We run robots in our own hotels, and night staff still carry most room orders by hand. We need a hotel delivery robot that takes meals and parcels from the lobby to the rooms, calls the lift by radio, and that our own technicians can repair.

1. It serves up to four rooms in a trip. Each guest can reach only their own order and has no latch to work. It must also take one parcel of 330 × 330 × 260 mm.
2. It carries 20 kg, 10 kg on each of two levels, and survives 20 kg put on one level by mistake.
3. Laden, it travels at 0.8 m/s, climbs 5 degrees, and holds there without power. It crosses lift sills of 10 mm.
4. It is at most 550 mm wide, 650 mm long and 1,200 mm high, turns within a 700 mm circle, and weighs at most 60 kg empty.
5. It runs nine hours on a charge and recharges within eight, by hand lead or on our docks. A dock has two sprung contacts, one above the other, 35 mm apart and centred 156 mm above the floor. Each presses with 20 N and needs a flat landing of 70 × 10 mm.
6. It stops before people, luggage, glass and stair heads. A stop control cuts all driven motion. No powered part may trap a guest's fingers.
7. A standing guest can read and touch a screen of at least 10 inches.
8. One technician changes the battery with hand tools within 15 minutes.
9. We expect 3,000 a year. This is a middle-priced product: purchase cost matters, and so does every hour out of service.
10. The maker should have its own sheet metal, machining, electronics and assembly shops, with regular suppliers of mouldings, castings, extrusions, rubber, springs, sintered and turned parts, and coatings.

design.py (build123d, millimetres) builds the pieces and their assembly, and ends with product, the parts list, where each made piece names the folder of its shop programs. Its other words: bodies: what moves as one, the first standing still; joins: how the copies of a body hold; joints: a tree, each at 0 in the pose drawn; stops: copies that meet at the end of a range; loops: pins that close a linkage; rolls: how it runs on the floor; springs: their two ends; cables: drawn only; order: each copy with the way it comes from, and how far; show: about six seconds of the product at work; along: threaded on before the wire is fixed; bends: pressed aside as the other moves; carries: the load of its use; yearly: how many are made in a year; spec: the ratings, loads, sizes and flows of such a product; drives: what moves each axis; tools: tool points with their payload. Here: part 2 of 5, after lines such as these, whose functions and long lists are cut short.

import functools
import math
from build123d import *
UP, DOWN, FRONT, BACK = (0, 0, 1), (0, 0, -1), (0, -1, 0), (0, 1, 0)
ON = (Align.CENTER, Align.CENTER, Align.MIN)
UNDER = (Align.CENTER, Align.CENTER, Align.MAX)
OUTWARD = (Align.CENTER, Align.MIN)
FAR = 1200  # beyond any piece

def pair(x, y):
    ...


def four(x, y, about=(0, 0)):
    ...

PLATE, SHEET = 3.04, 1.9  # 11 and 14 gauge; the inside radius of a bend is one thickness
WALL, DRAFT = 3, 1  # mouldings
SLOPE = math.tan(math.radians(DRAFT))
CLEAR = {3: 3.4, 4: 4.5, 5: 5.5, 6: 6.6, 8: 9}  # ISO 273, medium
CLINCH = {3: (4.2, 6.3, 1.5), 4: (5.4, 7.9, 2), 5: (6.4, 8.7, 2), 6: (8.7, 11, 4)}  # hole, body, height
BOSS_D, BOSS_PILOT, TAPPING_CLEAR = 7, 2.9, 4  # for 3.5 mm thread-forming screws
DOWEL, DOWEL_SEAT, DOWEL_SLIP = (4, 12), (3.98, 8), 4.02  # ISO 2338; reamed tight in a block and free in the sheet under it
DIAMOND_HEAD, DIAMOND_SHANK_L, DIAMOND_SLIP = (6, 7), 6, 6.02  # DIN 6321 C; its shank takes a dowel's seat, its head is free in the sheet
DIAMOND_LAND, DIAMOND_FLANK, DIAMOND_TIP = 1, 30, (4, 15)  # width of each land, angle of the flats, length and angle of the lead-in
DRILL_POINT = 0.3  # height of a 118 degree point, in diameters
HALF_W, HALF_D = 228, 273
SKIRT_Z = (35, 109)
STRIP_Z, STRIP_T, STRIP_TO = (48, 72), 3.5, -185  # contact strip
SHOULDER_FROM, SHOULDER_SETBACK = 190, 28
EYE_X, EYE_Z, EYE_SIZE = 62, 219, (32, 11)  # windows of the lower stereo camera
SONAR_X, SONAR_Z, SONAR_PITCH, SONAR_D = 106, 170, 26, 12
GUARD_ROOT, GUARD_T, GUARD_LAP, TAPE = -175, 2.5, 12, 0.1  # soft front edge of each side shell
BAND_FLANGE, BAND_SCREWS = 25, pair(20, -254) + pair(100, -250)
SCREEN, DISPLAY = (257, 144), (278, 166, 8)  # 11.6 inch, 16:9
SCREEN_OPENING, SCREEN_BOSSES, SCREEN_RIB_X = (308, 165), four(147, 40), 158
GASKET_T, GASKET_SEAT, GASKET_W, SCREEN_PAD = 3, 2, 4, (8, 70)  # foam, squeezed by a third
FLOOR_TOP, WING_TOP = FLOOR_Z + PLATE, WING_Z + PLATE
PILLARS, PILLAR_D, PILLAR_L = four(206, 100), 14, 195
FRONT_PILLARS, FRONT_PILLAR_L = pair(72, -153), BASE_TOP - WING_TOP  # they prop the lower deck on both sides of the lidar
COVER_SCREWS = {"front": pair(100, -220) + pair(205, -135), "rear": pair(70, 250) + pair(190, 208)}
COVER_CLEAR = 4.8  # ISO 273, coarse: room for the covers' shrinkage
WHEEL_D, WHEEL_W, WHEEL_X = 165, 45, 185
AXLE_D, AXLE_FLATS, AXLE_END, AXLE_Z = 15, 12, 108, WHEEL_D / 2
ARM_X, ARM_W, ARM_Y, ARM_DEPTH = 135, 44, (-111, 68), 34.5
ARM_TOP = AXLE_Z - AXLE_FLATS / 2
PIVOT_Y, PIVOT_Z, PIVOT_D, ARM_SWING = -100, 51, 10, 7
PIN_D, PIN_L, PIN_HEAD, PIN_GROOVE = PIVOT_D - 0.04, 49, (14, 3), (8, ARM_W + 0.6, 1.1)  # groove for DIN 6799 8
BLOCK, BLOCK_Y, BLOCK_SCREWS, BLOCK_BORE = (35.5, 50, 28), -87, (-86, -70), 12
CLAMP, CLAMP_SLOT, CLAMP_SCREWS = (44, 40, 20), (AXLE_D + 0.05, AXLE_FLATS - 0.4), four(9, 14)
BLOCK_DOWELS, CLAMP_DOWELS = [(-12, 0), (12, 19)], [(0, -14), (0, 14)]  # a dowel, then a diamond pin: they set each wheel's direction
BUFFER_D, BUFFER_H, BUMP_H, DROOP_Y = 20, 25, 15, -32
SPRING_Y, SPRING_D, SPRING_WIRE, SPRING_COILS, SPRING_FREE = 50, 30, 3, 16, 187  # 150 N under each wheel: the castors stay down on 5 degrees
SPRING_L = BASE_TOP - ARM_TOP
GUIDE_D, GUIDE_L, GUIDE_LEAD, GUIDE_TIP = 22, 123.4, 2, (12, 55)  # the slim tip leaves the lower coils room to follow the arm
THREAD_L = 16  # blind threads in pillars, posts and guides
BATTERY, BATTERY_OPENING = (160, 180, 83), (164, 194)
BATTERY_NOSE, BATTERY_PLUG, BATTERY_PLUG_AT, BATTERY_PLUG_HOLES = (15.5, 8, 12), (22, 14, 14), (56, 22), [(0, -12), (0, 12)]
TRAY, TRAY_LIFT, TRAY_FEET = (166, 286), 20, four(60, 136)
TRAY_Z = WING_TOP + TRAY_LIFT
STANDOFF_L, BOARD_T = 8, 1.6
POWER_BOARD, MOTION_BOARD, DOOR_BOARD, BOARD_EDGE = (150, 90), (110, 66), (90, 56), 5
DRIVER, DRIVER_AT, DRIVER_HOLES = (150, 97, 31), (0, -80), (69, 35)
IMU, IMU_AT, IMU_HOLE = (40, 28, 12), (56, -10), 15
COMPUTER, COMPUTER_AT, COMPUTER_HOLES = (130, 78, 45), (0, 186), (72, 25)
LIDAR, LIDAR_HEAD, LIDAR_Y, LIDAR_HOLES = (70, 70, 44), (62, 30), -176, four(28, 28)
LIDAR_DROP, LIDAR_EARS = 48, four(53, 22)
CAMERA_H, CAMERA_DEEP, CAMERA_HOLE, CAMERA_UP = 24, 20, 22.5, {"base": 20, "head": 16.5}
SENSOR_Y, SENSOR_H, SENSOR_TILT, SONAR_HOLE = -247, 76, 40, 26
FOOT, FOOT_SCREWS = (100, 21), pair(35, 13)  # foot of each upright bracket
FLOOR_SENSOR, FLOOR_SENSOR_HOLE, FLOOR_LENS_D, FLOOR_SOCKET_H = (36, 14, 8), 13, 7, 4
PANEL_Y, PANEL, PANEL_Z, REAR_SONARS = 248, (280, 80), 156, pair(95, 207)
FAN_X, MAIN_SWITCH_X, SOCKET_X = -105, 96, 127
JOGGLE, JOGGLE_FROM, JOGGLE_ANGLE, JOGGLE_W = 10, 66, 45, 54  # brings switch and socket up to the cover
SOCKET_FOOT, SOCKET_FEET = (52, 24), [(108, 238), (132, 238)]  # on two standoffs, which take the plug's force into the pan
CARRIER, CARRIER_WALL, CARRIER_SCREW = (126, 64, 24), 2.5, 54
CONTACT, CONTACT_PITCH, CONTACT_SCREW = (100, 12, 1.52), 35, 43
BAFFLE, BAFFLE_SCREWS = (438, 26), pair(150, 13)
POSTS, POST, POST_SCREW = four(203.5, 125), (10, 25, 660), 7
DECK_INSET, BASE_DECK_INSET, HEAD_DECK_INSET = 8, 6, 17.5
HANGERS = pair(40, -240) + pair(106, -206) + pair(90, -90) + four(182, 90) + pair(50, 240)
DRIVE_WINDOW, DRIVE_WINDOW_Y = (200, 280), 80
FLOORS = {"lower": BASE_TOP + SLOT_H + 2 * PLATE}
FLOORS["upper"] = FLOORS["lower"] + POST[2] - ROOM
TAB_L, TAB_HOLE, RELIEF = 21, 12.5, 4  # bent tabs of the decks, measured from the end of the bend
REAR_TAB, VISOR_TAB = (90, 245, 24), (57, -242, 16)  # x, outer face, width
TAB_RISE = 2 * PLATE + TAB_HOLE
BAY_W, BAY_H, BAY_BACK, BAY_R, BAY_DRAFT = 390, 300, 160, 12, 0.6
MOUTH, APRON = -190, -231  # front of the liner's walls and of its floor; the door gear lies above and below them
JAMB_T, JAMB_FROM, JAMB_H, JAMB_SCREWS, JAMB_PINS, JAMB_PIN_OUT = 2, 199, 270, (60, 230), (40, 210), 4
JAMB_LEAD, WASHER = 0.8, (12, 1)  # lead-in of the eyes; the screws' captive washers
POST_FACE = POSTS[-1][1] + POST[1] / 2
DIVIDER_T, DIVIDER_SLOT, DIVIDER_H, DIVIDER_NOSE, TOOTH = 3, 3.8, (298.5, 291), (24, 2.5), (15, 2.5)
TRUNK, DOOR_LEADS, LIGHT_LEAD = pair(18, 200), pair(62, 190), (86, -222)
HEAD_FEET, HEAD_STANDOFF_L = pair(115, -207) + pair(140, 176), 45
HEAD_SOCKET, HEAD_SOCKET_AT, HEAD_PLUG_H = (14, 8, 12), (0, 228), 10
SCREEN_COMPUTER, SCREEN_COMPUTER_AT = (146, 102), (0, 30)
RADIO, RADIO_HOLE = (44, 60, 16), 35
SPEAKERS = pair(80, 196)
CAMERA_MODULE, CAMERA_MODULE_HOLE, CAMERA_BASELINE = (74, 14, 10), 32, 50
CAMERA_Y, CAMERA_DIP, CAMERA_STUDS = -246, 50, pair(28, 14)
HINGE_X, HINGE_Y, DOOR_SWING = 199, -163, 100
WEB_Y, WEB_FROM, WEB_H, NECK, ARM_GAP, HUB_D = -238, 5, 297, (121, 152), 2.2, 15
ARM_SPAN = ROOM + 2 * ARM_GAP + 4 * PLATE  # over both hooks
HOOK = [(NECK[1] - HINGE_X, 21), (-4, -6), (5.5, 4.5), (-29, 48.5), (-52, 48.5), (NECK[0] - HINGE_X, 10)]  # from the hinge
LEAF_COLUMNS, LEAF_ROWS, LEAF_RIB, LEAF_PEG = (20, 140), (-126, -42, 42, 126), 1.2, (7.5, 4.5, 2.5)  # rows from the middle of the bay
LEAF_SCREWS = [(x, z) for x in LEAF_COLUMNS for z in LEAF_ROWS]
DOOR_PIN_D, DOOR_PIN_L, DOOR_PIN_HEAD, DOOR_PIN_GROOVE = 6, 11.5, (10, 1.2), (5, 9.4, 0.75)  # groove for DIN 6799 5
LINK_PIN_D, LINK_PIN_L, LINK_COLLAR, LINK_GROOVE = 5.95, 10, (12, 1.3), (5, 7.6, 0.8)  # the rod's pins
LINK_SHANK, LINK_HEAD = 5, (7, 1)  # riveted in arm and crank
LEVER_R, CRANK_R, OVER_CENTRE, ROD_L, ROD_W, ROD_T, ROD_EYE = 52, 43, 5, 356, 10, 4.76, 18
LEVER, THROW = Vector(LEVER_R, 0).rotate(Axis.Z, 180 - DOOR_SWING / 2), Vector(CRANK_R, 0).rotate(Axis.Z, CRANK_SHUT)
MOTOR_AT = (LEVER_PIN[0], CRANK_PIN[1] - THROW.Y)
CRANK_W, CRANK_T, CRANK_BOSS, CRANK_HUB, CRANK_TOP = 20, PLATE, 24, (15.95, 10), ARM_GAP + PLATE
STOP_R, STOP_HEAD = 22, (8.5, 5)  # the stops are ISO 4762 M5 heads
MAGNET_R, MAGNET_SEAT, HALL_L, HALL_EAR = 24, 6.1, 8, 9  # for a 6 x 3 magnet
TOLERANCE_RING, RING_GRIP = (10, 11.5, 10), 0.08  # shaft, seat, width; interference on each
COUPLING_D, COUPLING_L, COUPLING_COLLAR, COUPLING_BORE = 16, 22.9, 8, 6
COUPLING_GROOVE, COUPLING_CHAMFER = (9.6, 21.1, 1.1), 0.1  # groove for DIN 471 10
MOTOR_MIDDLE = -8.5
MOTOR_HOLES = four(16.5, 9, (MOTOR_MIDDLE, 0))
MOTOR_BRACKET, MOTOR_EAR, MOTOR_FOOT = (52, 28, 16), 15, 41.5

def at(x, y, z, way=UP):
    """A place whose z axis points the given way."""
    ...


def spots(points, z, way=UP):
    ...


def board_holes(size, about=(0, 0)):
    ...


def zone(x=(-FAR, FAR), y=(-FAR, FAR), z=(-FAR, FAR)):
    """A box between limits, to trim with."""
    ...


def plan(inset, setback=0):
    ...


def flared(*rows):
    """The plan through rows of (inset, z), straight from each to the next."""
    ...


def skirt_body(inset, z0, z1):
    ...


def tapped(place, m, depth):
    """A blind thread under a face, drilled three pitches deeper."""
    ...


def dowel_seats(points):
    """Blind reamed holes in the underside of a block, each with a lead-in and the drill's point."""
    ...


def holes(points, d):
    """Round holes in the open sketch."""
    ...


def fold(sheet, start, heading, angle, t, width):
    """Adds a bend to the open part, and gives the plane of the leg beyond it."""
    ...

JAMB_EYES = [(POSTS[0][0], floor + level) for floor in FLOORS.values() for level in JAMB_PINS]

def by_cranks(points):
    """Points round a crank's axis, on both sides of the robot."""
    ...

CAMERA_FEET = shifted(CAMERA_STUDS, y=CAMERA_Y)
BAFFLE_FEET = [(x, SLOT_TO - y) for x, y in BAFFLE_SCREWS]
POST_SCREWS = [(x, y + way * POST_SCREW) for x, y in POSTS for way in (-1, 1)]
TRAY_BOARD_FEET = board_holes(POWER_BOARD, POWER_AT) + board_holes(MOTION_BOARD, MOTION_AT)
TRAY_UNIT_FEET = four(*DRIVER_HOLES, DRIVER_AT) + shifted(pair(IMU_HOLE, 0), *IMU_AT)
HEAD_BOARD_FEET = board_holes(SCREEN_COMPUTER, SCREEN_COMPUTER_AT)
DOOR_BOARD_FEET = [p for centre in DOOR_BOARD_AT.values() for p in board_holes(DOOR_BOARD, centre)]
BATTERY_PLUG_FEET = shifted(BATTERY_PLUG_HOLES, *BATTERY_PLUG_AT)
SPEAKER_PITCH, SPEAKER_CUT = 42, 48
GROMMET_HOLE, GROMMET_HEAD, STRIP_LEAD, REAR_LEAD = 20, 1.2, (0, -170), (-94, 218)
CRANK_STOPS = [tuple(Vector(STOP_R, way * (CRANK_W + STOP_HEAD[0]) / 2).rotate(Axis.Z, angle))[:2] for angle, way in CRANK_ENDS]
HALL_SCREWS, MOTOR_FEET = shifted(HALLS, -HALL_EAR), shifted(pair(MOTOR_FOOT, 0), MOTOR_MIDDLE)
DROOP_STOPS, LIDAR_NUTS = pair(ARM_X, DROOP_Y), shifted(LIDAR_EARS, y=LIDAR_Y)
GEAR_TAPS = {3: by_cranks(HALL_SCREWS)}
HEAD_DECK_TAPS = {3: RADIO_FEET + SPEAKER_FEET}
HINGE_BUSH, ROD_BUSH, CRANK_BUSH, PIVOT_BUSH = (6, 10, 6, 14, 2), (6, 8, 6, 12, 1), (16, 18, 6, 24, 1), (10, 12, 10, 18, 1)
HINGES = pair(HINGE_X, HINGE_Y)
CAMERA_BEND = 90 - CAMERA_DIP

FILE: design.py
def make_door_arm():
    """A web behind the leaf, with a flat hook under the bay's deck and another over its ceiling; turned over, it serves the left doors."""
    wide, neck, start = NECK[1] - NECK[0], sum(NECK) / 2, ARM_SPAN / 2 - 2 * PLATE
    reach = HINGE_Y - WEB_Y - 2 * PLATE
    corners = [(x - HINGE_X, -reach) for x in NECK] + HOOK
    with BuildPart() as arm:
        with BuildSketch() as web:
            with Locations((NECK[1], 0)):
                Rectangle(NECK[1] - WEB_FROM, WEB_H, align=(Align.MAX, Align.CENTER))
                Rectangle(wide, 2 * start, align=(Align.MAX, Align.CENTER))
            fillet(web.vertices().filter_by(lambda v: v.X < neck and abs(v.Y) < start - 1), 3)
            holes(LEAF_SCREWS, TAPPING_CLEAR)
            holes([(x, 0) for x in LEAF_COLUMNS], LEAF_PEG[0] + 0.3)
        extrude(amount=PLATE)
        for way in (-1, 1):
            plane = fold(Plane.XY, (neck, way * start), way * 90, 90, PLATE, wide)
            with BuildSketch(Plane(plane.location * Pos(way * (HINGE_X - neck), reach))) as hook:
                Polygon(*[(way * x, y) for x, y in corners][::way], align=None)
                fillet(hook.vertices().filter_by(lambda v: v.Y > HUB_D / 2), 5)
                Circle(HUB_D / 2)
                holes([(0, 0)], DOOR_PIN_D)
                holes([(way * LEVER.X, LEVER.Y)], LINK_SHANK)
            extrude(amount=PLATE)
    return arm.part


def make_door_rod():
    with BuildPart() as rod:
        with BuildSketch():
            Rectangle(ROD_L, ROD_W)
            with Locations(*pair(ROD_L / 2, 0)):
                Circle(ROD_EYE / 2)
            holes(pair(ROD_L / 2, 0), ROD_BUSH[1])
        extrude(amount=ROD_T)
    return rod.part


def make_motor_bracket():
    """A hat whose crown takes the gearbox's face on z = 0."""
    long, wide, high = MOTOR_BRACKET
    with BuildPart() as bracket:
        with BuildSketch():
            with Locations((MOTOR_MIDDLE, 0)):
                Rectangle(long, wide)
            holes(MOTOR_HOLES, CLEAR[3])
            holes([(0, 0)], WORM_GEAR_MOTOR_BOSS + 0.2)
        extrude(amount=SHEET)
        for way in (-1, 1):
            side = fold(Plane.XY, (MOTOR_MIDDLE + way * long / 2, 0), 90 - way * 90, 90, SHEET, wide)
            with BuildSketch(side):
                Rectangle(wide, high - 4 * SHEET, align=OUTWARD)
            extrude(amount=SHEET)
            with BuildSketch(fold(side, (0, high - 4 * SHEET), 90, -90, SHEET, wide)) as ear:
                Rectangle(wide, MOTOR_EAR, align=OUTWARD)
                fillet(ear.vertices().group_by(Axis.Y)[-1], 5)
                holes([(0, MOTOR_FOOT - long / 2 - 3 * SHEET)], CLINCH[3][0])
            extrude(amount=SHEET)
    return bracket.part


def make_suspension_arm():
    """A channel with its web on z = 0 and its flanges hanging down; the axle lies across it at y = 0."""
    length, middle, deep = ARM_Y[1] - ARM_Y[0], sum(ARM_Y) / 2, ARM_DEPTH - 2 * PLATE
    with BuildPart() as arm:
        with BuildSketch():
            with Locations((0, middle)):
                Rectangle(ARM_W - 4 * PLATE, length)
            holes(CLAMP_SCREWS, CLEAR[5])
            holes(CLAMP_DOWELS[:1], DOWEL_SLIP)
            holes(CLAMP_DOWELS[1:], DIAMOND_SLIP)
            holes([(0, SPRING_Y)], CLINCH[6][0])
        extrude(amount=PLATE)
        for way in (-1, 1):
            flange = fold(Plane.XY, (way * (ARM_W / 2 - 2 * PLATE), middle), 90 - way * 90, -90, PLATE, length)
            with BuildSketch(flange) as shape:
                nose, tail = way * length / 2, -way * length / 2
                Polygon(*[(tail, 0), (nose, 0), (nose, deep), (nose - way * 30, deep), (0, deep - 15.5), (tail, deep - 15.5)][::way], align=None)
                fillet(shape.vertices().filter_by(lambda v: v.Y > 1), 5)
            extrude(amount=PLATE)
        with Locations(at(0, PIVOT_Y, PIVOT_Z - ARM_TOP + PLATE, (1, 0, 0))):
            Hole(PIVOT_D / 2)
    return arm.part


def make_battery_tray():
    wide, long = TRAY
    with BuildPart() as tray:
        with BuildSketch():
            RectangleRounded(wide - 4 * SHEET, long, 5)
            holes(TRAY_FEET, CLEAR[4])
            holes(TRAY_BOARD_FEET + TRAY_UNIT_FEET + BATTERY_PLUG_FEET, CLINCH[3][0])
            with Locations(BATTERY_PLUG_AT):
                RectangleRounded(BATTERY_PLUG[0] + 0.4, BATTERY_PLUG[1] + 0.4, 2, mode=Mode.SUBTRACT)
        extrude(amount=SHEET)
        for way in (-1, 1):  # cheeks that hold the battery
            cheek = fold(Plane.XY, (way * (wide / 2 - 2 * SHEET), 0), 90 - way * 90, -90, SHEET, BATTERY[1] - 4)
            with BuildSketch(cheek) as shape:
                Rectangle(BATTERY[1] - 4, 35, align=OUTWARD)
                fillet(shape.vertices().group_by(Axis.Y)[-1], 5)
            extrude(amount=SHEET)
    return tray.part


def foot(width, screws, angle=90):
    """Adds a bracket's foot and its bend to the open part; the leg's outer face rises from y = 0."""
    with BuildSketch() as shape:
        with Locations((0, 2 * SHEET)):
            Rectangle(width, FOOT[1] - 2 * SHEET, align=OUTWARD)
        fillet(shape.vertices().group_by(Axis.Y)[-1], 3)
        holes(screws, CLEAR[4])
    extrude(shape.sketch, amount=SHEET)
    return fold(Plane.XY, (0, 2 * SHEET), -90, angle, SHEET, width)


def camera_seat(plane, up):
    """Adds the leg that a stereo camera is screwed to."""
    with BuildSketch(plane) as shape:
        Rectangle(FOOT[0], up + CAMERA_H / 2, align=OUTWARD)
        fillet(shape.vertices().group_by(Axis.Y)[-1], 3)
        holes(pair(CAMERA_HOLE, up), CLEAR[3])
        holes([(0, up)], 13)  # USB-C plug
    extrude(shape.sketch, amount=SHEET)


def sonar_holes(x, level):
    """Screws and leads of a pair of sonars, in the open sketch."""
    holes(pair(x - SONAR_HOLE, level) + pair(x + SONAR_HOLE, level), CLEAR[3])
    holes(pair(x, level), 11)


def make_sensor_bracket():
    level = SONAR_Z - WING_TOP - 2 * SHEET
    with BuildPart() as bracket:
        upright_leg = foot(FOOT[0], FOOT_SCREWS)
        with BuildSketch(upright_leg):
            Rectangle(FOOT[0], SENSOR_H, align=OUTWARD)
            with Locations((0, level - 4)):
                RectangleRounded(2 * (SONAR_X + SONAR_HOLE + 7), 30, 3)
            sonar_holes(SONAR_X, level)
        extrude(amount=SHEET)
        camera_seat(fold(upright_leg, (0, SENSOR_H), 90, SENSOR_TILT, SHEET, FOOT[0]), CAMERA_UP["base"])
    return bracket.part


def make_camera_bracket():
    """Leans out into the window's hood; the camera hangs under it."""
    wide, up = CAMERA_MODULE[0] + 2, CAMERA_UP["head"]
    with BuildPart() as bracket:
        with BuildSketch(foot(wide, CAMERA_STUDS, CAMERA_BEND)) as seat:
            Rectangle(wide, up + 6, align=OUTWARD)
            fillet(seat.vertices().group_by(Axis.Y)[-1], 3)
            holes(pair(CAMERA_MODULE_HOLE, up), CLEAR[3])
            with Locations((0, up)):
                RectangleRounded(13, 7, 2, mode=Mode.SUBTRACT)  # USB-C plug
        extrude(amount=SHEET)
    return bracket.part


def make_rear_panel():
    base, (wide, high), (sonar_x, sonar_z) = WING_TOP + 2 * SHEET, PANEL, REAR_SONARS[0]
    level, turn = PANEL_Z - base, math.radians(JOGGLE_ANGLE)
    slant = (JOGGLE - 3 * SHEET * (1 - math.cos(turn))) / math.sin(turn)
    landing = JOGGLE_FROM + 3 * SHEET * math.sin(turn) + slant * math.cos(turn)
    heel = PANEL_Z - TRAY_Z - 2 * SHEET, (wide - SOCKET_FOOT[0]) / 2 - landing
    with BuildPart() as panel:
        face = foot(FOOT[0], FOOT_SCREWS)
        with BuildSketch(face):
            Rectangle(FOOT[0], level, align=OUTWARD)
            with Locations((CARRIER[0] / 2, level)):
                RectangleRounded((wide + CARRIER[0]) / 2, high, 5, align=(Align.MAX, Align.CENTER))
            with Locations((0, sonar_z - base - 3)):
                RectangleRounded(2 * (sonar_x + SONAR_HOLE + 7), 30, 3)
            sonar_holes(sonar_x, sonar_z - base)
            with Locations((0, level)):
                Rectangle(2 * JOGGLE_FROM, JOGGLE_W)
                holes(pair(CARRIER_SCREW, 0), TAPPING_CLEAR)
                holes([(0, 0)], 40)  # leads of the charging strips
                holes([(FAN_X, 0)], FAN_BORE)
                holes(four(FAN_P / 2, FAN_P / 2, (FAN_X, 0)), CLINCH[3][0])
        extrude(amount=SHEET)
        ramp = fold(face, (JOGGLE_FROM, level), 0, -JOGGLE_ANGLE, SHEET, JOGGLE_W)
        with BuildSketch(ramp):
            Rectangle(JOGGLE_W, slant, align=OUTWARD)
        extrude(amount=SHEET)
        wing = fold(ramp, (0, slant), 90, JOGGLE_ANGLE, SHEET, JOGGLE_W)
        with BuildSketch(wing) as shape:
            Rectangle(JOGGLE_W, wide / 2 - landing, align=OUTWARD)
            fillet(shape.vertices().group_by(Axis.Y)[-1], 8)
            with Locations(heel):
                Rectangle(heel[0], SOCKET_FOOT[0], align=(Align.MAX, Align.CENTER))
            holes([(0, MAIN_SWITCH_X - landing)], ROUND_ROCKER_SWITCH_HOLE)
            holes([(0, SOCKET_X - landing)], 16.2)  # GX16
        extrude(amount=SHEET)
        with BuildSketch(fold(wing, heel, 0, 90, SHEET, SOCKET_FOOT[0])) as shape:
            Rectangle(*SOCKET_FOOT, align=OUTWARD)
            fillet(shape.vertices().group_by(Axis.Y)[-1], 4)
        extrude(amount=SHEET)
        with Locations(*[(-x, PANEL_Y - y, TRAY_LIFT + SHEET) for x, y in SOCKET_FEET]):
            Hole(CLEAR[4] / 2, 2 * SHEET)
    return panel.part


def make_slot_baffle():
    with BuildPart() as baffle:
        with BuildSketch(foot(BAFFLE[0], BAFFLE_SCREWS)) as shape:
            Rectangle(BAFFLE[0], BAFFLE[1] - 2 * SHEET, align=OUTWARD)
            fillet(shape.vertices().group_by(Axis.Y)[-1], 2)
        extrude(amount=SHEET)
    return baffle.part


def make_lidar_bracket():
    half, long, rise = LIDAR[0] / 2 + 3, LIDAR[1], LIDAR_DROP - 4 * SHEET
    ear_x, ear_y = LIDAR_EARS[-2]
    with BuildPart() as bracket:
        with BuildSketch():
            Rectangle(2 * half, long)
            holes(LIDAR_HOLES, CLEAR[3])
            holes([(0, 28), (0, -28)], 3.2)  # the lidar's two locating pins
        extrude(amount=SHEET)
        for way in (-1, 1):
            side = fold(Plane.XY, (way * half, 0), 90 - way * 90, 90, SHEET, long)
            with BuildSketch(side):
                Rectangle(long, rise, align=OUTWARD)
            extrude(amount=SHEET)
            with BuildSketch(fold(side, (0, rise), 90, -90, SHEET, long)) as ear:
                Rectangle(long, 17, align=OUTWARD)
                fillet(ear.vertices().group_by(Axis.Y)[-1], 3)
                holes(pair(ear_y, ear_x - half - 3 * SHEET), CLEAR[4])
            extrude(amount=SHEET)
    return bracket.part


def make_screen_bracket():
    with BuildPart() as bracket:
        with BuildSketch():
            RectangleRounded(2 * SCREEN_RIB_X + 10, 2 * SCREEN_BOSSES[-1][1] + 20, 8)
            RectangleRounded(220, 50, 8, mode=Mode.SUBTRACT)
            holes(SCREEN_BOSSES, TAPPING_CLEAR)
        extrude(amount=SHEET)
    return bracket.part


def make_base_deck():
    with BuildPart() as deck:
        with BuildSketch():
            add(plan(BASE_DECK_INSET, SHOULDER_SETBACK))
            holes(PILLARS + FRONT_PILLARS + pair(ARM_X, SPRING_Y), CLEAR[6])
            holes(COVER_SCREWS["front"] + COVER_SCREWS["rear"], COVER_CLEAR)
            holes([(0, LIDAR_Y)], LIDAR_HEAD[0] + 3)
            holes(TRUNK, GROMMET_HOLE)
            holes(BAFFLE_FEET + LIDAR_NUTS, CLINCH[4][0])
        extrude(amount=PLATE)
    return deck.part


def tab(start, heading, angle, width, nuts, hole, sheet=Plane.XY):
    """Cuts the reliefs of a tab in the open plate, bends the tab up or down, and gives its plane."""
    with BuildSketch(sheet) as slot:
        with Locations(Pos(*start) * Rot(0, 0, heading - 90)):
            Rectangle(width + 2 * RELIEF, 60, align=OUTWARD)
            with Locations(*pair((width + RELIEF) / 2, 0)):
                SlotOverall(2 * RELIEF, RELIEF, rotation=90)
    extrude(slot.sketch, amount=PLATE, mode=Mode.SUBTRACT)
    plane = fold(sheet, start, heading, angle, PLATE, width)
    with BuildSketch(plane) as shape:
        Rectangle(width, TAB_L, align=OUTWARD)
        fillet(shape.vertices().group_by(Axis.Y)[-1], 4)
        holes([(x, TAB_HOLE) for x in nuts], hole)
    extrude(shape.sketch, amount=PLATE)
    return plane


def rear_tabs(angle=90):
    x, face, width = REAR_TAB
    for start in pair(x, face - 2 * PLATE):
        tab(start, 90, angle, width, [0], CLINCH[4][0])


def bay_plate(inset, ceiling=False):
    """A bay's floor or ceiling: hinge seats, corners cut back for the door arms, and in a ceiling the slot for the divider's tooth."""
    with BuildSketch() as shape:
        add(plan(inset))
        with Locations(*pair(NECK[0] - 5 + HALF_W / 2, APRON)):
            RectangleRounded(HALF_W, 60, 3, align=(Align.CENTER, Align.MAX), mode=Mode.SUBTRACT)
        with Locations(*pair(BAY_W / 2 - inset + HALF_W / 2, GUARD_ROOT - 3)):  # room for a finger behind the guards
            RectangleRounded(HALF_W, 80, 6, align=(Align.CENTER, Align.MAX), mode=Mode.SUBTRACT)
        if ceiling:
            with Locations((0, APRON + TOOTH[0] + 3)):
                RectangleRounded(DIVIDER_SLOT, 80, 1.5, align=(Align.CENTER, Align.MAX), mode=Mode.SUBTRACT)
        fillet(shape.vertices().filter_by(lambda v: v.Y < APRON - 5 and min(abs(v.X), abs(abs(v.X) - NECK[0] + 5)) < DIVIDER_SLOT), 2)
        holes(HINGES, HINGE_BUSH[1])
        if ceiling:
            holes([LIGHT_LEAD], GROMMET_HOLE)
    return shape.sketch


def door_gear_holes():
    holes(pair(*MOTOR_AT), CRANK_BUSH[1])
    holes(by_cranks(MOTOR_FEET), CLEAR[3])
    holes(by_cranks(CRANK_STOPS), CLINCH[5][0])
    holes(GEAR_TAPS[3], 3)


def make_lower_deck():
    with BuildPart() as deck:
        with BuildSketch():
            add(bay_plate(DECK_INSET))
            holes(PILLARS, CLEAR[6])
            holes(POST_SCREWS, CLEAR[5])
            holes(DOOR_BOARD_FEET, CLINCH[3][0])
            holes(TRUNK, GROMMET_HOLE)
        extrude(amount=PLATE)
        rear_tabs()
    return deck.part


def make_middle_deck():
    with BuildPart() as deck:
        with BuildSketch():
            add(bay_plate(DECK_INSET))
            door_gear_holes()
            holes(HANGERS, 4)  # flush studs
            holes(TRUNK + DOOR_LEADS, GROMMET_HOLE)
        extrude(amount=PLATE)
        rear_tabs()
        for way in (-1, 1):  # flanges between the posts
            tab((way * (POSTS[0][0] - POST[0] / 2 - 2 * PLATE), 0), 90 - way * 90, -90, 2 * POST_FACE, [y for x, y in POSTS[::2]], CLINCH[5][0])
    return deck.part


def make_drive_plate():
    with BuildPart() as plate:
        with BuildSketch():
            add(bay_plate(DECK_INSET, ceiling=True))
            with Locations(*pair(POSTS[0][0] + POST[0], 0)):  # it passes between the posts
                RectangleRounded(3 * POST[0] + 2, 2 * (POST_FACE + RELIEF), 3, mode=Mode.SUBTRACT)
            with Locations((0, DRIVE_WINDOW_Y)):
                RectangleRounded(*DRIVE_WINDOW, 15, mode=Mode.SUBTRACT)
            door_gear_holes()
            holes(HANGERS, CLEAR[4])
            holes(BAND_SCREWS, TAPPING_CLEAR)
        extrude(amount=PLATE)
    return plate.part


def make_head_deck():
    with BuildPart() as deck:
        with BuildSketch():
            add(bay_plate(HEAD_DECK_INSET, ceiling=True))
            holes(POST_SCREWS, CLEAR[5])
            holes(HEAD_FEET, CLEAR[4])
            holes(HEAD_BOARD_FEET, CLINCH[3][0])
            holes(SPEAKERS, SPEAKER_CUT)
            holes(TRUNK, GROMMET_HOLE)
            holes(CAMERA_FEET, 4)  # flush studs
            holes(HEAD_DECK_TAPS[3], 3)
            with Locations(HEAD_SOCKET_AT):
                Rectangle(HEAD_SOCKET[0] + 0.2, HEAD_SOCKET[1] + 0.2, mode=Mode.SUBTRACT)
        extrude(amount=PLATE)
        rear_tabs(-90)
        for start in pair(VISOR_TAB[0], VISOR_TAB[1] + 2 * PLATE):
            tab(start, -90, 90, VISOR_TAB[2], [0], TAPPING_CLEAR)
    return deck.part


def make_charging_strip():
    with BuildPart() as strip:
        with BuildSketch():
            SlotOverall(*CONTACT[:2])
            holes(pair(CONTACT_SCREW, 0), CLEAR[4])
        extrude(amount=CONTACT[2])
    return strip.part


# ---------------------------------------------------------------- machined pieces

POST_TAPS = [floor - FLOORS["lower"] + level for floor in FLOORS.values() for level in JAMB_SCREWS]
POST_PINS = [z - FLOORS["lower"] for x, z in JAMB_EYES]
POST_TAP_L, POST_PIN_L = 12, 13
POST_CROSS = FLOORS["upper"] - FLOORS["lower"] - TAB_RISE


def make_post():
    with BuildPart() as post:
        Box(*POST, align=ON)
        add([tapped(at(0, y, z, way), 5, THREAD_L) for y in (-POST_SCREW, POST_SCREW) for z, way in ((0, DOWN), (POST[2], UP))], mode=Mode.SUBTRACT)
        add([tapped(at(0, -POST[1] / 2, z, FRONT), 4, POST_TAP_L) for z in POST_TAPS], mode=Mode.SUBTRACT)
        with Locations(*[at(0, POST[1] / 2, z, BACK) for z in POST_PINS]):
            Hole(SPRING_PIN_D / 2, POST_PIN_L)
            with Locations((0, 0, -POST_PIN_L)):
                Cone(0, SPRING_PIN_D / 2, DRILL_POINT * SPRING_PIN_D, align=UNDER, mode=Mode.SUBTRACT)
        with Locations(at(0, 0, POST_CROSS, (1, 0, 0))):
            Hole(CLEAR[5] / 2)
    return post.part


def pillar(length):
    with BuildPart() as bar:
        Cylinder(PILLAR_D / 2, length, align=ON)
        chamfer(bar.edges().filter_by(GeomType.CIRCLE), 0.5)
        add([tapped(at(0, 0, z, way), 6, THREAD_L) for z, way in ((0, DOWN), (length, UP))], mode=Mode.SUBTRACT)
    return bar.part


def make_pillar():
    return pillar(PILLAR_L)


def make_front_pillar():
    return pillar(FRONT_PILLAR_L)


def make_spring_guide():
    """Hangs from the base deck at z = 0; its lower end is the bump stop."""
    with BuildPart() as guide:
        Cylinder(GUIDE_D / 2, GUIDE_L - GUIDE_TIP[1], align=UNDER)
        chamfer(guide.edges().sort_by(Axis.Z)[0], GUIDE_LEAD)
        Cylinder(GUIDE_TIP[0] / 2, GUIDE_L, align=UNDER)
        rims = guide.edges().filter_by(GeomType.CIRCLE).sort_by(Axis.Z)
        chamfer([rims[0], rims[-1]], 0.5)
        add(tapped(Location(), 6, THREAD_L), mode=Mode.SUBTRACT)
    return guide.part


def make_suspension_spring():
    with BuildPart() as spring:
        Cylinder(SPRING_D / 2, SPRING_L, align=ON)
        Hole(SPRING_D / 2 - SPRING_WIRE)
    return spring.part


def make_pivot_block():
    with BuildPart() as block:
        Box(*BLOCK, align=ON)
        with Locations(*[at(way * BLOCK[0] / 2, PIVOT_Y - BLOCK_Y, PIVOT_Z - FLOOR_TOP, (way, 0, 0)) for way in (-1, 1)]):
            CounterSinkHole(BLOCK_BORE / 2, BLOCK_BORE / 2 + 0.3, counter_sink_angle=90)  # H7
        with Locations(*[(0, y - BLOCK_Y) for y in BLOCK_SCREWS]):
            Hole(6 / 2)
        add(dowel_seats(BLOCK_DOWELS), mode=Mode.SUBTRACT)
    return block.part


def make_axle_clamp():
    """Its groove is 0.4 shallower than the axle's flats, so that the screws squeeze the axle."""
    with BuildPart() as clamp:
        Box(*CLAMP, align=ON)
        Box(CLAMP[0], *CLAMP_SLOT, align=ON, mode=Mode.SUBTRACT)
        with Locations(*CLAMP_SCREWS):
            Hole(5 / 2)
        add(dowel_seats(CLAMP_DOWELS), mode=Mode.SUBTRACT)
    return clamp.part


def make_pivot_pin():
    groove_d, groove_at, groove_w = PIN_GROOVE
    with BuildPart() as pin:
        Cylinder(PIN_HEAD[0] / 2, PIN_HEAD[1], align=UNDER)
        Cylinder(PIN_D / 2, PIN_L, align=ON)
        chamfer(pin.edges().sort_by(Axis.Z)[-1], 0.8)
        with BuildSketch(Plane.XY.offset(groove_at)):
            Circle(PIN_D)
            Circle(groove_d / 2, mode=Mode.SUBTRACT)
        extrude(amount=groove_w, mode=Mode.SUBTRACT)
        with BuildSketch():  # relief under the head
            Circle(PIN_D)
            Circle(PIN_D / 2 - 0.3, mode=Mode.SUBTRACT)
        extrude(amount=groove_w, mode=Mode.SUBTRACT)
    return pin.part


def make_door_coupling():
    """A set screw bears on the motor's flat; the spigot drives the crank through a tolerance ring, which slips before the gears strip.
    The crank lies between the collar and a circlip, so that it stays on while it slips."""
    groove_d, groove_at, groove_w = COUPLING_GROOVE
    with BuildPart() as coupling:
        Cylinder(COUPLING_D / 2, COUPLING_COLLAR, align=ON)
        Cylinder(TOLERANCE_RING[0] / 2, COUPLING_L, align=ON)
        chamfer(coupling.edges().sort_by(Axis.Z)[0], 0.5)
        chamfer(coupling.edges().sort_by(Axis.Z)[-1], COUPLING_CHAMFER)
        with BuildSketch(Plane.XY.offset(groove_at)):
            Circle(COUPLING_D / 2)
            Circle(groove_d / 2, mode=Mode.SUBTRACT)
        extrude(amount=groove_w, mode=Mode.SUBTRACT)
        with Locations(at(0, 0, COUPLING_L), at(0, 0, 0, DOWN)):
            CounterSinkHole(COUPLING_BORE / 2, COUPLING_BORE / 2 + 0.3, counter_sink_angle=90)
        with Locations(at(0, 0, COUPLING_COLLAR / 2, (1, 0, 0))):
            Cylinder(4 / 2, COUPLING_D, align=ON, mode=Mode.SUBTRACT)
    return coupling.part


def link_pin(shank_d, shank_l):
    """Its collar stands on z = 0, and takes the rod's tilting moment off the hole."""
    groove_d, groove_at, groove_w = LINK_GROOVE
    with BuildPart() as pin:
        Cylinder(LINK_PIN_D / 2, LINK_PIN_L, align=ON)
        chamfer(pin.edges().sort_by(Axis.Z)[-1], 0.5)
        with BuildSketch(Plane.XY.offset(groove_at)):  # for DIN 6799 5
            Circle(DOOR_PIN_D)
            Circle(groove_d / 2, mode=Mode.SUBTRACT)
        extrude(amount=groove_w, mode=Mode.SUBTRACT)
        Cylinder(LINK_COLLAR[0] / 2, LINK_COLLAR[1], align=ON)
        Cylinder(shank_d / 2, shank_l, align=UNDER)
    return pin.part


def make_link_pin():
    with BuildPart() as pin:
        add(link_pin(LINK_SHANK, PLATE))
        with Locations((0, 0, -PLATE)):  # the head, as riveted
            Cylinder(LINK_HEAD[0] / 2, LINK_HEAD[1], align=UNDER)
    return pin.part

def make_door_crank():
    """Sintered. Its arm stands on z = 0; the hub below runs in a bush of the frame, which takes the rod's force."""
    with BuildPart() as crank:
        with BuildSketch() as shape:
            Circle(CRANK_BOSS / 2)
            with Locations((CRANK_R / 2, 0)):
                SlotCenterToCenter(CRANK_R, CRANK_W)
            fillet(shape.vertices().filter_by(lambda v: 0 < v.X < CRANK_BOSS / 2), 5)
            holes([(CRANK_R, 0)], LINK_SHANK)
            holes([(MAGNET_R, 0)], MAGNET_SEAT)
        extrude(amount=CRANK_T)
        Cylinder(CRANK_HUB[0] / 2, CRANK_HUB[1], align=UNDER)
        Hole(TOLERANCE_RING[1] / 2)
        chamfer(crank.edges().group_by(Axis.Z)[0], 0.3)
    return crank.part


# ---------------------------------------------------------------- circuit boards

def board(size):
    with BuildPart() as laminate:
        with BuildSketch():
            Rectangle(*size)
            holes(board_holes(size), 3.2)
        extrude(amount=BOARD_T)
    return laminate.part


def make_power_board():
    return board(POWER_BOARD)


def make_motion_board():
    return board(MOTION_BOARD)


def make_door_board():
    return board(DOOR_BOARD)


# ---------------------------------------------------------------- bought units

def turned(*corners):
    """A round body about z, from its half section in (radius, z)."""
    with BuildPart() as body:
        with BuildSketch(Plane.XZ):
            Polygon(*corners, align=None)
        revolve(axis=Axis.Z)
    return body.part


RIM_R, MAGNET_RING_R, STACK_L, HUB_BEARING, HUB_BEARINGS_Z = 62, 53, 22, (15, 32, 9), (-15.5, 21.5)
BRAKE_R, BRAKE_Z, BRAKE_DISC, BRAKE_BULGE = 34, (2, 16.5), (12.5, 14.5), 6


def make_hub_motor_stator():
    """Axle with two flats and a bore for the leads, laminated core of 27 teeth, and encoder; +z is outboard."""
    inner, shoulder = AXLE_END - WHEEL_X, ARM_X + ARM_W / 2 - WHEEL_X
    with BuildPart() as stator:
        add(turned((3.5, inner), (AXLE_D / 2 - 0.8, inner), (AXLE_D / 2, inner + 0.8), (AXLE_D / 2, -11), (10, -11), (10, -8), (24, -8), (24, -2),
                   (36, -2), (36, -STACK_L / 2), (MAGNET_RING_R - 0.5, -STACK_L / 2), (MAGNET_RING_R - 0.5, STACK_L / 2), (36, STACK_L / 2),
                   (36, 2), (10, 2), (10, 17), (AXLE_D / 2, 17), (AXLE_D / 2, 25.5), (0, 25.5), (0, -8), (3.5, -8)))
        with PolarLocations(46, 27):
            Box(10, 4, STACK_L, mode=Mode.SUBTRACT)
        with Locations(*[(x, y, shoulder) for x, y in pair(AXLE_FLATS / 2 + 2, 0)]):
            Box(4, AXLE_D, shoulder - inner, align=UNDER, mode=Mode.SUBTRACT)
    return stator.part


def make_hub_motor_rotor():
    """Rim with its magnet ring, between two covers that hold the bearings; the outer cover's collar carries the brake disc."""
    half, seat, out, collar = WHEEL_W / 2, HUB_BEARING[1] / 2, BRAKE_BULGE, BRAKE_R + 1.5
    return turned((9, -half), (RIM_R - 3, -half), (RIM_R, 3 - half), (RIM_R, half - 3), (RIM_R - 3, half), (collar + 6, half), (collar + 2, half + out),
                  (0, half + out), (0, 20 + out), (seat, 20 + out), (seat, 12 + out), (20, 12 + out), (24, 19 + out), (collar, 19 + out),
                  (collar, BRAKE_DISC[0]), (collar + 3, BRAKE_DISC[0]), (collar + 3, 19), (MAGNET_RING_R, 19), (MAGNET_RING_R, -19),
                  (24, -19), (20, -12), (seat, -12), (seat, -20), (9, -20))


def make_hub_motor_brake():
    """Magnet, springs, armature and pressure plate, keyed to the axle: without current they clamp the disc. Drawn lifted"""
    (low, top), (near, far) = BRAKE_Z, BRAKE_DISC
    return turned((10, low), (BRAKE_R, low), (BRAKE_R, near - 0.2), (22, near - 0.2), (22, far + 0.2), (BRAKE_R, far + 0.2), (BRAKE_R, top), (10, top))


def make_hub_motor_brake_disc():
    near, far = BRAKE_DISC
    return turned((23, near), (BRAKE_R + 1.5, near), (BRAKE_R + 1.5, far), (23, far))


def make_hub_motor_bearing():
    bore, outer, wide = HUB_BEARING  # 6002-2RS
    with BuildPart() as bearing:
        Cylinder(outer / 2, wide)
        Hole(bore / 2 + 0.02)
        with BuildSketch(Plane.XY.offset(wide / 2), Plane.XY.offset(-wide / 2)):
            Circle(outer / 2 - 2)
            Circle(bore / 2 + 2.5, mode=Mode.SUBTRACT)
        extrude(amount=0.5, both=True, mode=Mode.SUBTRACT)
    return bearing.part


def make_hub_motor_tyre():
    with BuildPart() as tyre:
        with BuildSketch(Plane.XZ) as section:
            with Locations((RIM_R, 0)):
                Rectangle(WHEEL_D / 2 - RIM_R, WHEEL_W, align=(Align.MIN, Align.CENTER))
            fillet(section.vertices().group_by(Axis.X)[-1], 10)
            with Locations((WHEEL_D / 2, 0)), GridLocations(0, 9, 1, 3):  # tread
                Rectangle(4, 2, mode=Mode.SUBTRACT)
        revolve(axis=Axis.Z)
    return tyre.part


def make_battery():
    with BuildPart() as battery:
        Box(*BATTERY, align=ON)
        fillet(battery.edges().filter_by(Axis.Z), 8)
        fillet(battery.edges().group_by(Axis.Z)[0], 3)
        with Locations((*BATTERY_PLUG_AT, BATTERY[2])):  # shrouded socket
            Box(*BATTERY_NOSE, align=ON)
    return battery.part


def make_battery_plug():
    """Its flange lies on the tray, and its funnel finds the socket of the rising pack."""
    (long, wide, high), mouth, funnel = BATTERY_PLUG, -4.5, 2
    with BuildPart() as battery_plug:
        with BuildSketch():
            RectangleRounded(long + 2, 2 * BATTERY_PLUG_HOLES[1][1] + 8, 3)
            holes(BATTERY_PLUG_HOLES, CLEAR[3])
        extrude(amount=FLANGE_T)
        with BuildSketch(Plane.XY.offset(mouth)):
            RectangleRounded(long, wide, 2)
        extrude(amount=high - mouth)
        with BuildSketch(Plane.XY.offset(mouth + funnel)) as throat:
            Rectangle(BATTERY_NOSE[0] + 0.1, BATTERY_NOSE[1] + 0.1)
        extrude(amount=BATTERY_NOSE[2] - 3, mode=Mode.SUBTRACT)
        extrude(throat.sketch, amount=-funnel, taper=-45, mode=Mode.SUBTRACT)
    return battery_plug.part


def cased(size, flange, feet, m, sockets=()):
    """A cased unit on a 2 mm flange, with keyed sockets in its top."""
    with BuildPart() as unit:
        with BuildSketch():
            RectangleRounded(*flange, 3)
            holes(feet, CLEAR[m])
        extrude(amount=FLANGE_T)
        with BuildSketch():
            RectangleRounded(*size[:2], 3)
        extrude(amount=size[2])
        for x, y in sockets:
            with Locations((x, y, size[2])):
                Box(11, 9, 4, align=ON)
                Box(9, 7, 4, align=ON, mode=Mode.SUBTRACT)
    return unit.part


FLANGE_T = 2
DRIVER_PLUGS = {"right": (48, 34), "left": (-48, 34), "supply": (-30, 34), "bus": (-14, 34)}
COMPUTER_PLUGS = {"supply": (8, -26), "motion": (-10, -26), "lidar": (-28, -26), "camera": (-46, -26), "trunk": (-21, 14), "head camera": (-50, 22)}
SCREEN_PLUGS = {"display": (0, -42), "Wi-Fi radio": (-62, -24), "4G radio": (-62, 24), "Lift radio": (62, 0), "trunk": (-21, 42), "supply": (21, 42),
                "speaker right": (48, 42), "speaker left": (-48, 42)}


def make_servo_driver():
    return cased((DRIVER[0] - 24, *DRIVER[1:]), DRIVER[:2], four(*DRIVER_HOLES), 3, DRIVER_PLUGS.values())


def make_navigation_computer():
    return cased(COMPUTER, (COMPUTER[0] + 28, COMPUTER[1]), four(*COMPUTER_HOLES), 4, COMPUTER_PLUGS.values())


def make_inertial_unit():
    return cased((IMU[0] - 20, *IMU[1:]), IMU[:2], pair(IMU_HOLE, 0), 3, [(0, 0)])


def make_floor_sensor():
    with BuildPart() as sensor:
        with BuildSketch():
            RectangleRounded(*FLOOR_SENSOR[:2], 3)
        extrude(amount=FLOOR_SENSOR[2])
        Cylinder(FLOOR_LENS_D / 2, PLATE, align=UNDER)
        with Locations(*pair(FLOOR_SENSOR_HOLE, 0)):
            Hole(3 / 2, UNIT_THREAD)
        with Locations((0, 0, FLOOR_SENSOR[2])):  # keyed socket
            Box(10, 7, FLOOR_SOCKET_H, align=ON)
            Box(8, 5, FLOOR_SOCKET_H, align=ON, mode=Mode.SUBTRACT)
    return sensor.part


def make_head_socket():
    """A flange on z = 0, and two barbs that snap under the deck."""
    long, wide, deep = HEAD_SOCKET
    with BuildPart() as socket:
        Box(long + 4, wide + 4, FLANGE_T, align=ON)
        Box(long, wide, deep, align=UNDER)
        with BuildSketch(Plane.XZ):
            Polygon((-long / 2, 3 - deep), (long / 2, 3 - deep), (long / 2 + 0.6, -PLATE), (-long / 2 - 0.6, -PLATE), align=None)
        extrude(amount=2, both=True)
        Box(long - 2.4, wide - 2.4, deep, mode=Mode.SUBTRACT)
    return socket.part


def make_head_plug():
    long, wide, deep = HEAD_SOCKET
    with BuildPart() as head_plug:
        with Locations((0, 0, FLANGE_T)):
            Box(long, wide, HEAD_PLUG_H - FLANGE_T, align=ON)
            Box(long - 2.5, wide - 2.5, deep / 2 + 1, align=UNDER)
    return head_plug.part


def make_radio():
    with BuildPart() as radio:
        add(cased(RADIO, (RADIO[0], 2 * RADIO_HOLE + 10), [(0, RADIO_HOLE), (0, -RADIO_HOLE)], 3, [(10, 0)]))
        with Locations((-12, 20, RADIO[2])):  # stub antenna
            Cone(4.5, 3.5, 50, align=ON)
    return radio.part


def make_screen_computer():
    with BuildPart() as computer:
        add(board(SCREEN_COMPUTER))
        with Locations((0, 0, BOARD_T)):
            Box(60, 50, 4, align=ON)
            with GridLocations(6, 0, 10, 1):  # heat sink
                Box(1.6, 50, 18, align=ON)
            with Locations(*SCREEN_PLUGS.values()):
                Box(11, 9, 7, align=ON)
                Box(9, 7, 7, align=ON, mode=Mode.SUBTRACT)
    return computer.part


def make_touchscreen():
    """The glass stands through the gasket in the top cover's window; the panel lies under z = 0."""
    with BuildPart() as screen:
        Box(*DISPLAY, align=UNDER)
        with BuildSketch():
            RectangleRounded(*SCREEN, 1.5)
        extrude(amount=GASKET_SEAT + WALL)
    return screen.part


UNIT_THREAD = 6  # depth of the M3 holes in lidar, cameras, sonars and floor sensors


def make_lidar():
    with BuildPart() as lidar:
        Box(*LIDAR, align=ON)
        fillet(lidar.edges().filter_by(Axis.Z), 6)
        Cylinder(LIDAR_HEAD[0] / 2, LIDAR[2] + LIDAR_HEAD[1], align=ON)
        fillet(lidar.edges().sort_by(Axis.Z)[-1], 4)
        with Locations(*LIDAR_HOLES):
            Hole(3 / 2, UNIT_THREAD)
        with Locations((0, 28), (0, -28)):
            Cylinder(1.5, SHEET, align=UNDER)
    return lidar.part


def make_base_camera():
    with BuildPart() as camera:
        with BuildSketch():
            SlotOverall(2 * EYE_X + 36, CAMERA_H)
        extrude(amount=CAMERA_DEEP)
        with Locations(*spots(pair(EYE_X, 0), CAMERA_DEEP)):
            Hole(5, 1)
        with Locations(*pair(CAMERA_HOLE, 0)):
            Hole(3 / 2, UNIT_THREAD)
    return camera.part


def make_head_camera():
    with BuildPart() as camera:
        with BuildSketch():
            RectangleRounded(*CAMERA_MODULE[:2], 3)
        extrude(amount=CAMERA_MODULE[2])
        with Locations(*spots(pair(CAMERA_BASELINE / 2, 0), CAMERA_MODULE[2])):
            Hole(3, 0.5)
        with Locations(*pair(CAMERA_MODULE_HOLE, 0)):
            Hole(3 / 2, UNIT_THREAD)
    return camera.part


def make_sonar():
    with BuildPart() as sonar:
        with BuildSketch():
            RectangleRounded(2 * SONAR_HOLE + 10, 20, 3)
            holes(pair(SONAR_HOLE, 0), 3)
        extrude(amount=UNIT_THREAD)
        with Locations(*pair(SONAR_PITCH / 2, 0)):
            Cylinder(SONAR_D / 2, 17.5, align=ON)
    return sonar.part


def make_contact_strip():
    with BuildPart() as strip:
        low, top = STRIP_Z
        skirt = lambda z: (z - SKIRT_Z[1]) * SLOPE
        add(flared((skirt(low) - 1, low), (skirt(low) - STRIP_T, low + 4), (skirt(low) - STRIP_T, top - 4), (skirt(top) - 1, top)))
        add(skirt_body(0, *SKIRT_Z), mode=Mode.SUBTRACT)
        add(zone(y=(-FAR, STRIP_TO)), mode=Mode.INTERSECT)
    return strip.part


def make_hall_switch():
    """Hangs from z = 0, its ear toward +x; it senses through the aluminium that it is screwed to."""
    with BuildPart() as switch:
        with BuildSketch():
            with Locations((HALL_EAR / 2, 0)):
                SlotCenterToCenter(HALL_EAR, 8)
            holes([(HALL_EAR, 0)], CLEAR[3])
        extrude(amount=-HALL_T)
        Cylinder(4, HALL_L, align=UNDER)
    return switch.part


HALL_T, LIGHT, LIGHT_Y = 3, (200, 8, 2.5), -205.5


def make_bay_light():
    with BuildPart() as light:
        Box(*LIGHT, align=UNDER)
    return light.part


SPEAKER_RIM = 1


def make_speaker():
    with BuildPart() as speaker:
        with BuildSketch():
            RectangleRounded(SPEAKER_PITCH + 10, SPEAKER_PITCH + 10, 5)
            holes(four(SPEAKER_PITCH / 2, SPEAKER_PITCH / 2), CLEAR[3])
        extrude(amount=SPEAKER_RIM)
        add(turned((0, 0), (23.4, 0), (21, -18), (19, -18), (19, -21), (20, -21), (20, -29), (19, -29), (19, -32), (0, -32)))
        add(turned((0, 2), (22, 2), (19, 0), (8, -13), (0, -10)), mode=Mode.SUBTRACT)  # cone and dust cap
    return speaker.part


BUFFER_STUD = 8


def make_buffer_stud():
    return turned((0, -BUFFER_STUD), (3, -BUFFER_STUD), (3, 0), (BUFFER_D / 2, 0), (BUFFER_D / 2, 2), (0, 2))


def make_buffer_rubber(high):
    return turned((0, 2), (BUFFER_D / 2, 2), (BUFFER_D / 2, high - 0.3), (BUFFER_D / 2 - 0.3, high), (0, high))


def make_bush(bore, seat, length, flange, thick):
    inner = bore / 2 + 0.03  # sold oversize for an H7 seat, and drawn as pressed in
    return turned((inner, thick - length), (seat / 2 - 0.3, thick - length), (seat / 2, thick + 0.5 - length), (seat / 2, 0), (flange / 2, 0),
                  (flange / 2, thick), (inner + 0.4, thick), (inner, thick - 0.4))


def make_grommet():
    """A nylon bushing: head on z = 0, and eight barbed fingers that snap under the sheet."""
    r = GROMMET_HOLE / 2 - 0.05
    with BuildPart() as grommet:
        add(turned((r - 0.9, -7), (r - 0.3, -7), (r + 0.4, -PLATE - 0.5), (r + 0.4, -PLATE), (r, -PLATE), (r, 0), (r + 1.8, 0), (r + 1.8, GROMMET_HEAD),
                   (r - 0.3, GROMMET_HEAD), (r - 0.9, 0.6)))
        with PolarLocations(r, 8):
            Box(4, 1.2, 7, align=UNDER, mode=Mode.SUBTRACT)
    return grommet.part


CABLE_TIE, CABLE_TIE_HEAD, BUNDLE_D = (1.2, 3.6), (6.4, 6.4, 4.6), 13


def make_cable_tie():
    """Closed round a bundle that runs along y."""
    (thick, wide), r = CABLE_TIE, BUNDLE_D / 2
    with BuildPart() as tie:
        with BuildSketch(Plane.XZ):
            Circle(r + thick)
            Rectangle(r + thick, r + thick, align=Align.MAX)
            Circle(r, mode=Mode.SUBTRACT)
            Rectangle(r, r, align=Align.MAX, mode=Mode.SUBTRACT)
        extrude(amount=wide / 2, both=True)
        with Locations((-r - thick / 2, 0, -r)):
            Box(*CABLE_TIE_HEAD, align=UNDER)
    return tie.part


def make_tolerance_ring():
    shaft, seat, wide = TOLERANCE_RING
    inner, outer = (shaft - RING_GRIP) / 2, (seat + RING_GRIP) / 2
    return turned((inner, 0), (inner + 0.3, 0), (outer, 1), (outer, wide - 1), (inner + 0.3, wide), (inner, wide))


# ---------------------------------------------------------------- fasteners

NUT_M4 = (7, 3.2)  # ISO 4032: across flats, height
BUTTON_HEADS = {3: (5.7, 1.65, 2), 4: (7.6, 2.2, 2.5), 5: (9.5, 2.75, 3), 6: (10.5, 3.3, 4), 8: (14, 4.4, 5)}  # ISO 7380: head, height, key


def socketed(body, top, key, depth):
    with BuildPart() as screw:
        add(body)
        with BuildSketch(Plane.XY.offset(top)):
            RegularPolygon(key / 2, 6, major_radius=False)
        extrude(amount=-depth, mode=Mode.SUBTRACT)
    return screw.part


def shank(m, length):
    return (0, -length), (0.39 * m, -length), (m / 2, 0.12 * m - length)


def make_button_screw(m, length):
    head, high, key = BUTTON_HEADS[m]
    body = turned(*shank(m, length), (m / 2, 0), (head / 2, 0), (head / 2, 0.2 * high), (0.41 * head, 0.65 * high), (0.62 * key, high), (0, high))
    return socketed(body, high, key, 0.6 * high)


def make_washer_screw(m, length):
    """A button head screw with its captive washer, which bears on z = 0."""
    with BuildPart() as screw:
        add(make_button_screw(m, length).moved(Pos(0, 0, WASHER[1])))
        Cylinder(WASHER[0] / 2, WASHER[1], align=ON)
    return screw.part


def make_dowel():
    r, length = DOWEL[0] / 2, DOWEL[1]
    return turned((0, 0), (r - 0.17, 0), (r, 0.63), (r, length - 0.63), (r - 0.17, length), (0, length))


def make_diamond_pin():
    """Shoulder on z = 0, shank above. The head is relieved along x, and bears only on its two lands."""
    (d, high), (tip, taper), r = DIAMOND_HEAD, DIAMOND_TIP, DOWEL[0] / 2
    flank, nose = math.tan(math.radians(DIAMOND_FLANK)), d / 2 - tip * math.tan(math.radians(taper))
    waist = (DIAMOND_LAND + flank * math.sqrt(d ** 2 - DIAMOND_LAND ** 2)) / 2
    with BuildPart() as pin:
        add(turned((0, -high), (nose, -high), (d / 2, tip - high), (d / 2, 0), (0, 0)))
        with BuildSketch():
            Polygon((waist, 0), (0, waist / flank), (-waist, 0), (0, -waist / flank), align=None)
        extrude(amount=-high, mode=Mode.INTERSECT)
        Cylinder(r, DIAMOND_SHANK_L, align=ON)
        chamfer(pin.edges().sort_by(Axis.Z)[-1], 0.3)
    return pin.part


def make_stop_screw(m, length):
    head, high = STOP_HEAD
    body = turned(*shank(m, length), (m / 2, 0), (head / 2, 0), (head / 2, high - 0.5), (head / 2 - 0.4, high), (0, high))
    return socketed(body, high, 0.8 * m, 0.55 * high)


def make_set_screw(m, length):
    return socketed(turned(*shank(m, length), (m / 2, 0), (0, 0)), 0, m / 2, 0.4 * m)


def make_tapping_screw(length):
    with BuildPart() as screw:
        add(turned((0, -length), (0.35, -length), (1.75, 2.8 - length), (1.75, 0), (3.3, 0), (3.3, 1.6), (2.25, 2.9), (0, 2.9)))
        with Locations((0, 0, 2.9)):  # cross recess
            Box(3.6, 0.8, 3, mode=Mode.SUBTRACT)
            Box(0.8, 3.6, 3, mode=Mode.SUBTRACT)
    return screw.part


def make_clinch_nut(m):
    hole, body, high = CLINCH[m]
    return turned((m / 2, -0.9), (hole / 2, -0.9), (hole / 2, 0), (body / 2, 0), (body / 2, high), (m / 2, high))


def make_clinch_standoff():
    return turned((1.5, 0), (CLINCH[3][0] / 2, 0), (CLINCH[3][0] / 2, STANDOFF_L), (1.5, STANDOFF_L))


def make_clinch_stud(m, length):
    return turned((0, 0), (m / 2, 0), (m / 2, length - 0.12 * m), (0.39 * m, length), (0, length))


def make_door_pin():
    r, (head, thick), (groove, start, wide) = DOOR_PIN_D / 2 - 0.015, DOOR_PIN_HEAD, DOOR_PIN_GROOVE
    return turned((0, -thick), (head / 2, -thick), (head / 2, 0), (r, 0), (r, start), (groove / 2, start), (groove / 2, start + wide), (r, start + wide),
                  (r, DOOR_PIN_L - 0.5), (r - 0.5, DOOR_PIN_L), (0, DOOR_PIN_L))


def make_insert():
    return turned((2, -8), (2.5, -8), (2.5, 0), (2, 0))


def make_hexagon(m, flats, length, depth, stud=0):
    """A nut or standoff on z = 0, tapped from the top, and either tapped or studded below."""
    with BuildPart() as hexagon:
        with BuildSketch():
            RegularPolygon(flats / 2, 6, major_radius=False)
        extrude(amount=length)
        with Locations((0, 0, length)):
            Hole(m / 2, depth)
        if stud:
            Cylinder(m / 2, stud, align=UNDER)
        else:
            Hole(m / 2, depth)
    return hexagon.part


def make_lock_nut(m, flats, thread_l, high):
    with BuildPart() as nut:
        add(make_hexagon(m, flats, thread_l, thread_l))
        add(turned((m / 2, thread_l), (0.47 * flats, thread_l), (0.4 * flats, high), (m / 2, high)))
    return nut.part


def make_e_clip(groove, outer, thick):
    with BuildPart() as clip:
        with BuildSketch():
            Circle(outer / 2)
            Circle(groove / 2, mode=Mode.SUBTRACT)
            Rectangle(outer, 0.86 * groove, align=(Align.MIN, Align.CENTER), mode=Mode.SUBTRACT)
        extrude(amount=thick)
    return clip.part


def make_magnet():
    return turned((0, 0), (3, 0), (3, 3), (0, 3))


# ---------------------------------------------------------------- catalogue units

WORM_GEAR_MOTOR_BOX_L = 46  # gearbox length
WORM_GEAR_MOTOR_BOX_W = 32  # gearbox width
WORM_GEAR_MOTOR_BOX_H = 25  # gearbox height
WORM_GEAR_MOTOR_END = 14.5  # from the shaft to the gearbox's far end
WORM_GEAR_MOTOR_MOTOR = 24.4  # motor diameter
WORM_GEAR_MOTOR_MOTOR_L = 31  # motor length
WORM_GEAR_MOTOR_SHAFT = 6  # output shaft's diameter
WORM_GEAR_MOTOR_OUT = 14  # shaft beyond the mounting face
WORM_GEAR_MOTOR_FLAT = 5.5  # shaft across its flat
WORM_GEAR_MOTOR_FLAT_L = 11  # length of the flat
WORM_GEAR_MOTOR_BACK = 0  # shaft beyond the other side (0 = one shaft end)
WORM_GEAR_MOTOR_BOSS = 10  # diameter of the bush round the shaft
WORM_GEAR_MOTOR_BOSS_H = 0.8  # height of that bush
WORM_GEAR_MOTOR_HX = 33  # fixing holes, along the gearbox
WORM_GEAR_MOTOR_HY = 18  # fixing holes, across
WORM_GEAR_MOTOR_SCREW = 3  # fixing thread, metric coarse
WORM_GEAR_MOTOR_DEEP = 5  # depth of the thread
WORM_GEAR_MOTOR_ENCODER_L = 12  # encoder cap on the motor's end


def make_worm_gear_motor_gearbox():
    mid = WORM_GEAR_MOTOR_END - WORM_GEAR_MOTOR_BOX_L / 2
    with BuildPart() as gearbox:
        with Locations((mid, 0, -WORM_GEAR_MOTOR_BOX_H / 2)):
            Box(WORM_GEAR_MOTOR_BOX_L, WORM_GEAR_MOTOR_BOX_W, WORM_GEAR_MOTOR_BOX_H)
        fillet(gearbox.edges().filter_by(Axis.Z), 3)
        with BuildSketch(Plane.XY.offset(-2)):
            with Locations((mid, 0)):
                RectangleRounded(WORM_GEAR_MOTOR_BOX_L, WORM_GEAR_MOTOR_BOX_W, 3)
                RectangleRounded(WORM_GEAR_MOTOR_BOX_L - 0.8, WORM_GEAR_MOTOR_BOX_W - 0.8, 2.6, mode=Mode.SUBTRACT)
        extrude(amount=-0.4, mode=Mode.SUBTRACT)  # the joint under the cover plate
        with Locations((0, 0, WORM_GEAR_MOTOR_BOSS_H / 2)):
            Cylinder(WORM_GEAR_MOTOR_BOSS / 2, WORM_GEAR_MOTOR_BOSS_H)
        with Locations((0, 0, -WORM_GEAR_MOTOR_BOX_H / 2)):
            Cylinder(WORM_GEAR_MOTOR_SHAFT / 2 + 0.05, 2 * WORM_GEAR_MOTOR_BOX_H, mode=Mode.SUBTRACT)
        with Locations(*[(mid + x * WORM_GEAR_MOTOR_HX / 2, y * WORM_GEAR_MOTOR_HY / 2, -WORM_GEAR_MOTOR_DEEP / 2) for x in (-1, 1) for y in (-1, 1)]):
            Cylinder(WORM_GEAR_MOTOR_SCREW / 2, WORM_GEAR_MOTOR_DEEP, mode=Mode.SUBTRACT)
    return gearbox.part


def make_worm_gear_motor_motor():
    back = WORM_GEAR_MOTOR_END - WORM_GEAR_MOTOR_BOX_L - WORM_GEAR_MOTOR_MOTOR_L
    with BuildPart() as motor:
        with Locations(Location((back + WORM_GEAR_MOTOR_MOTOR_L / 2, 0, -WORM_GEAR_MOTOR_BOX_H / 2), (0, 90, 0))):
            Cylinder(WORM_GEAR_MOTOR_MOTOR / 2, WORM_GEAR_MOTOR_MOTOR_L)
        fillet(motor.faces().sort_by(Axis.X)[0].edges(), 1.5)
    return motor.part


def make_worm_gear_motor_encoder():
    end = WORM_GEAR_MOTOR_END - WORM_GEAR_MOTOR_BOX_L - WORM_GEAR_MOTOR_MOTOR_L - WORM_GEAR_MOTOR_ENCODER_L
    with BuildPart() as encoder:
        with Locations(at(end, 0, -WORM_GEAR_MOTOR_BOX_H / 2, (1, 0, 0))):
            Cylinder(WORM_GEAR_MOTOR_MOTOR / 2, WORM_GEAR_MOTOR_ENCODER_L, align=ON)
            Box(4.5, 14, 5, align=ON, mode=Mode.SUBTRACT)  # JST PH socket, six ways
    return encoder.part
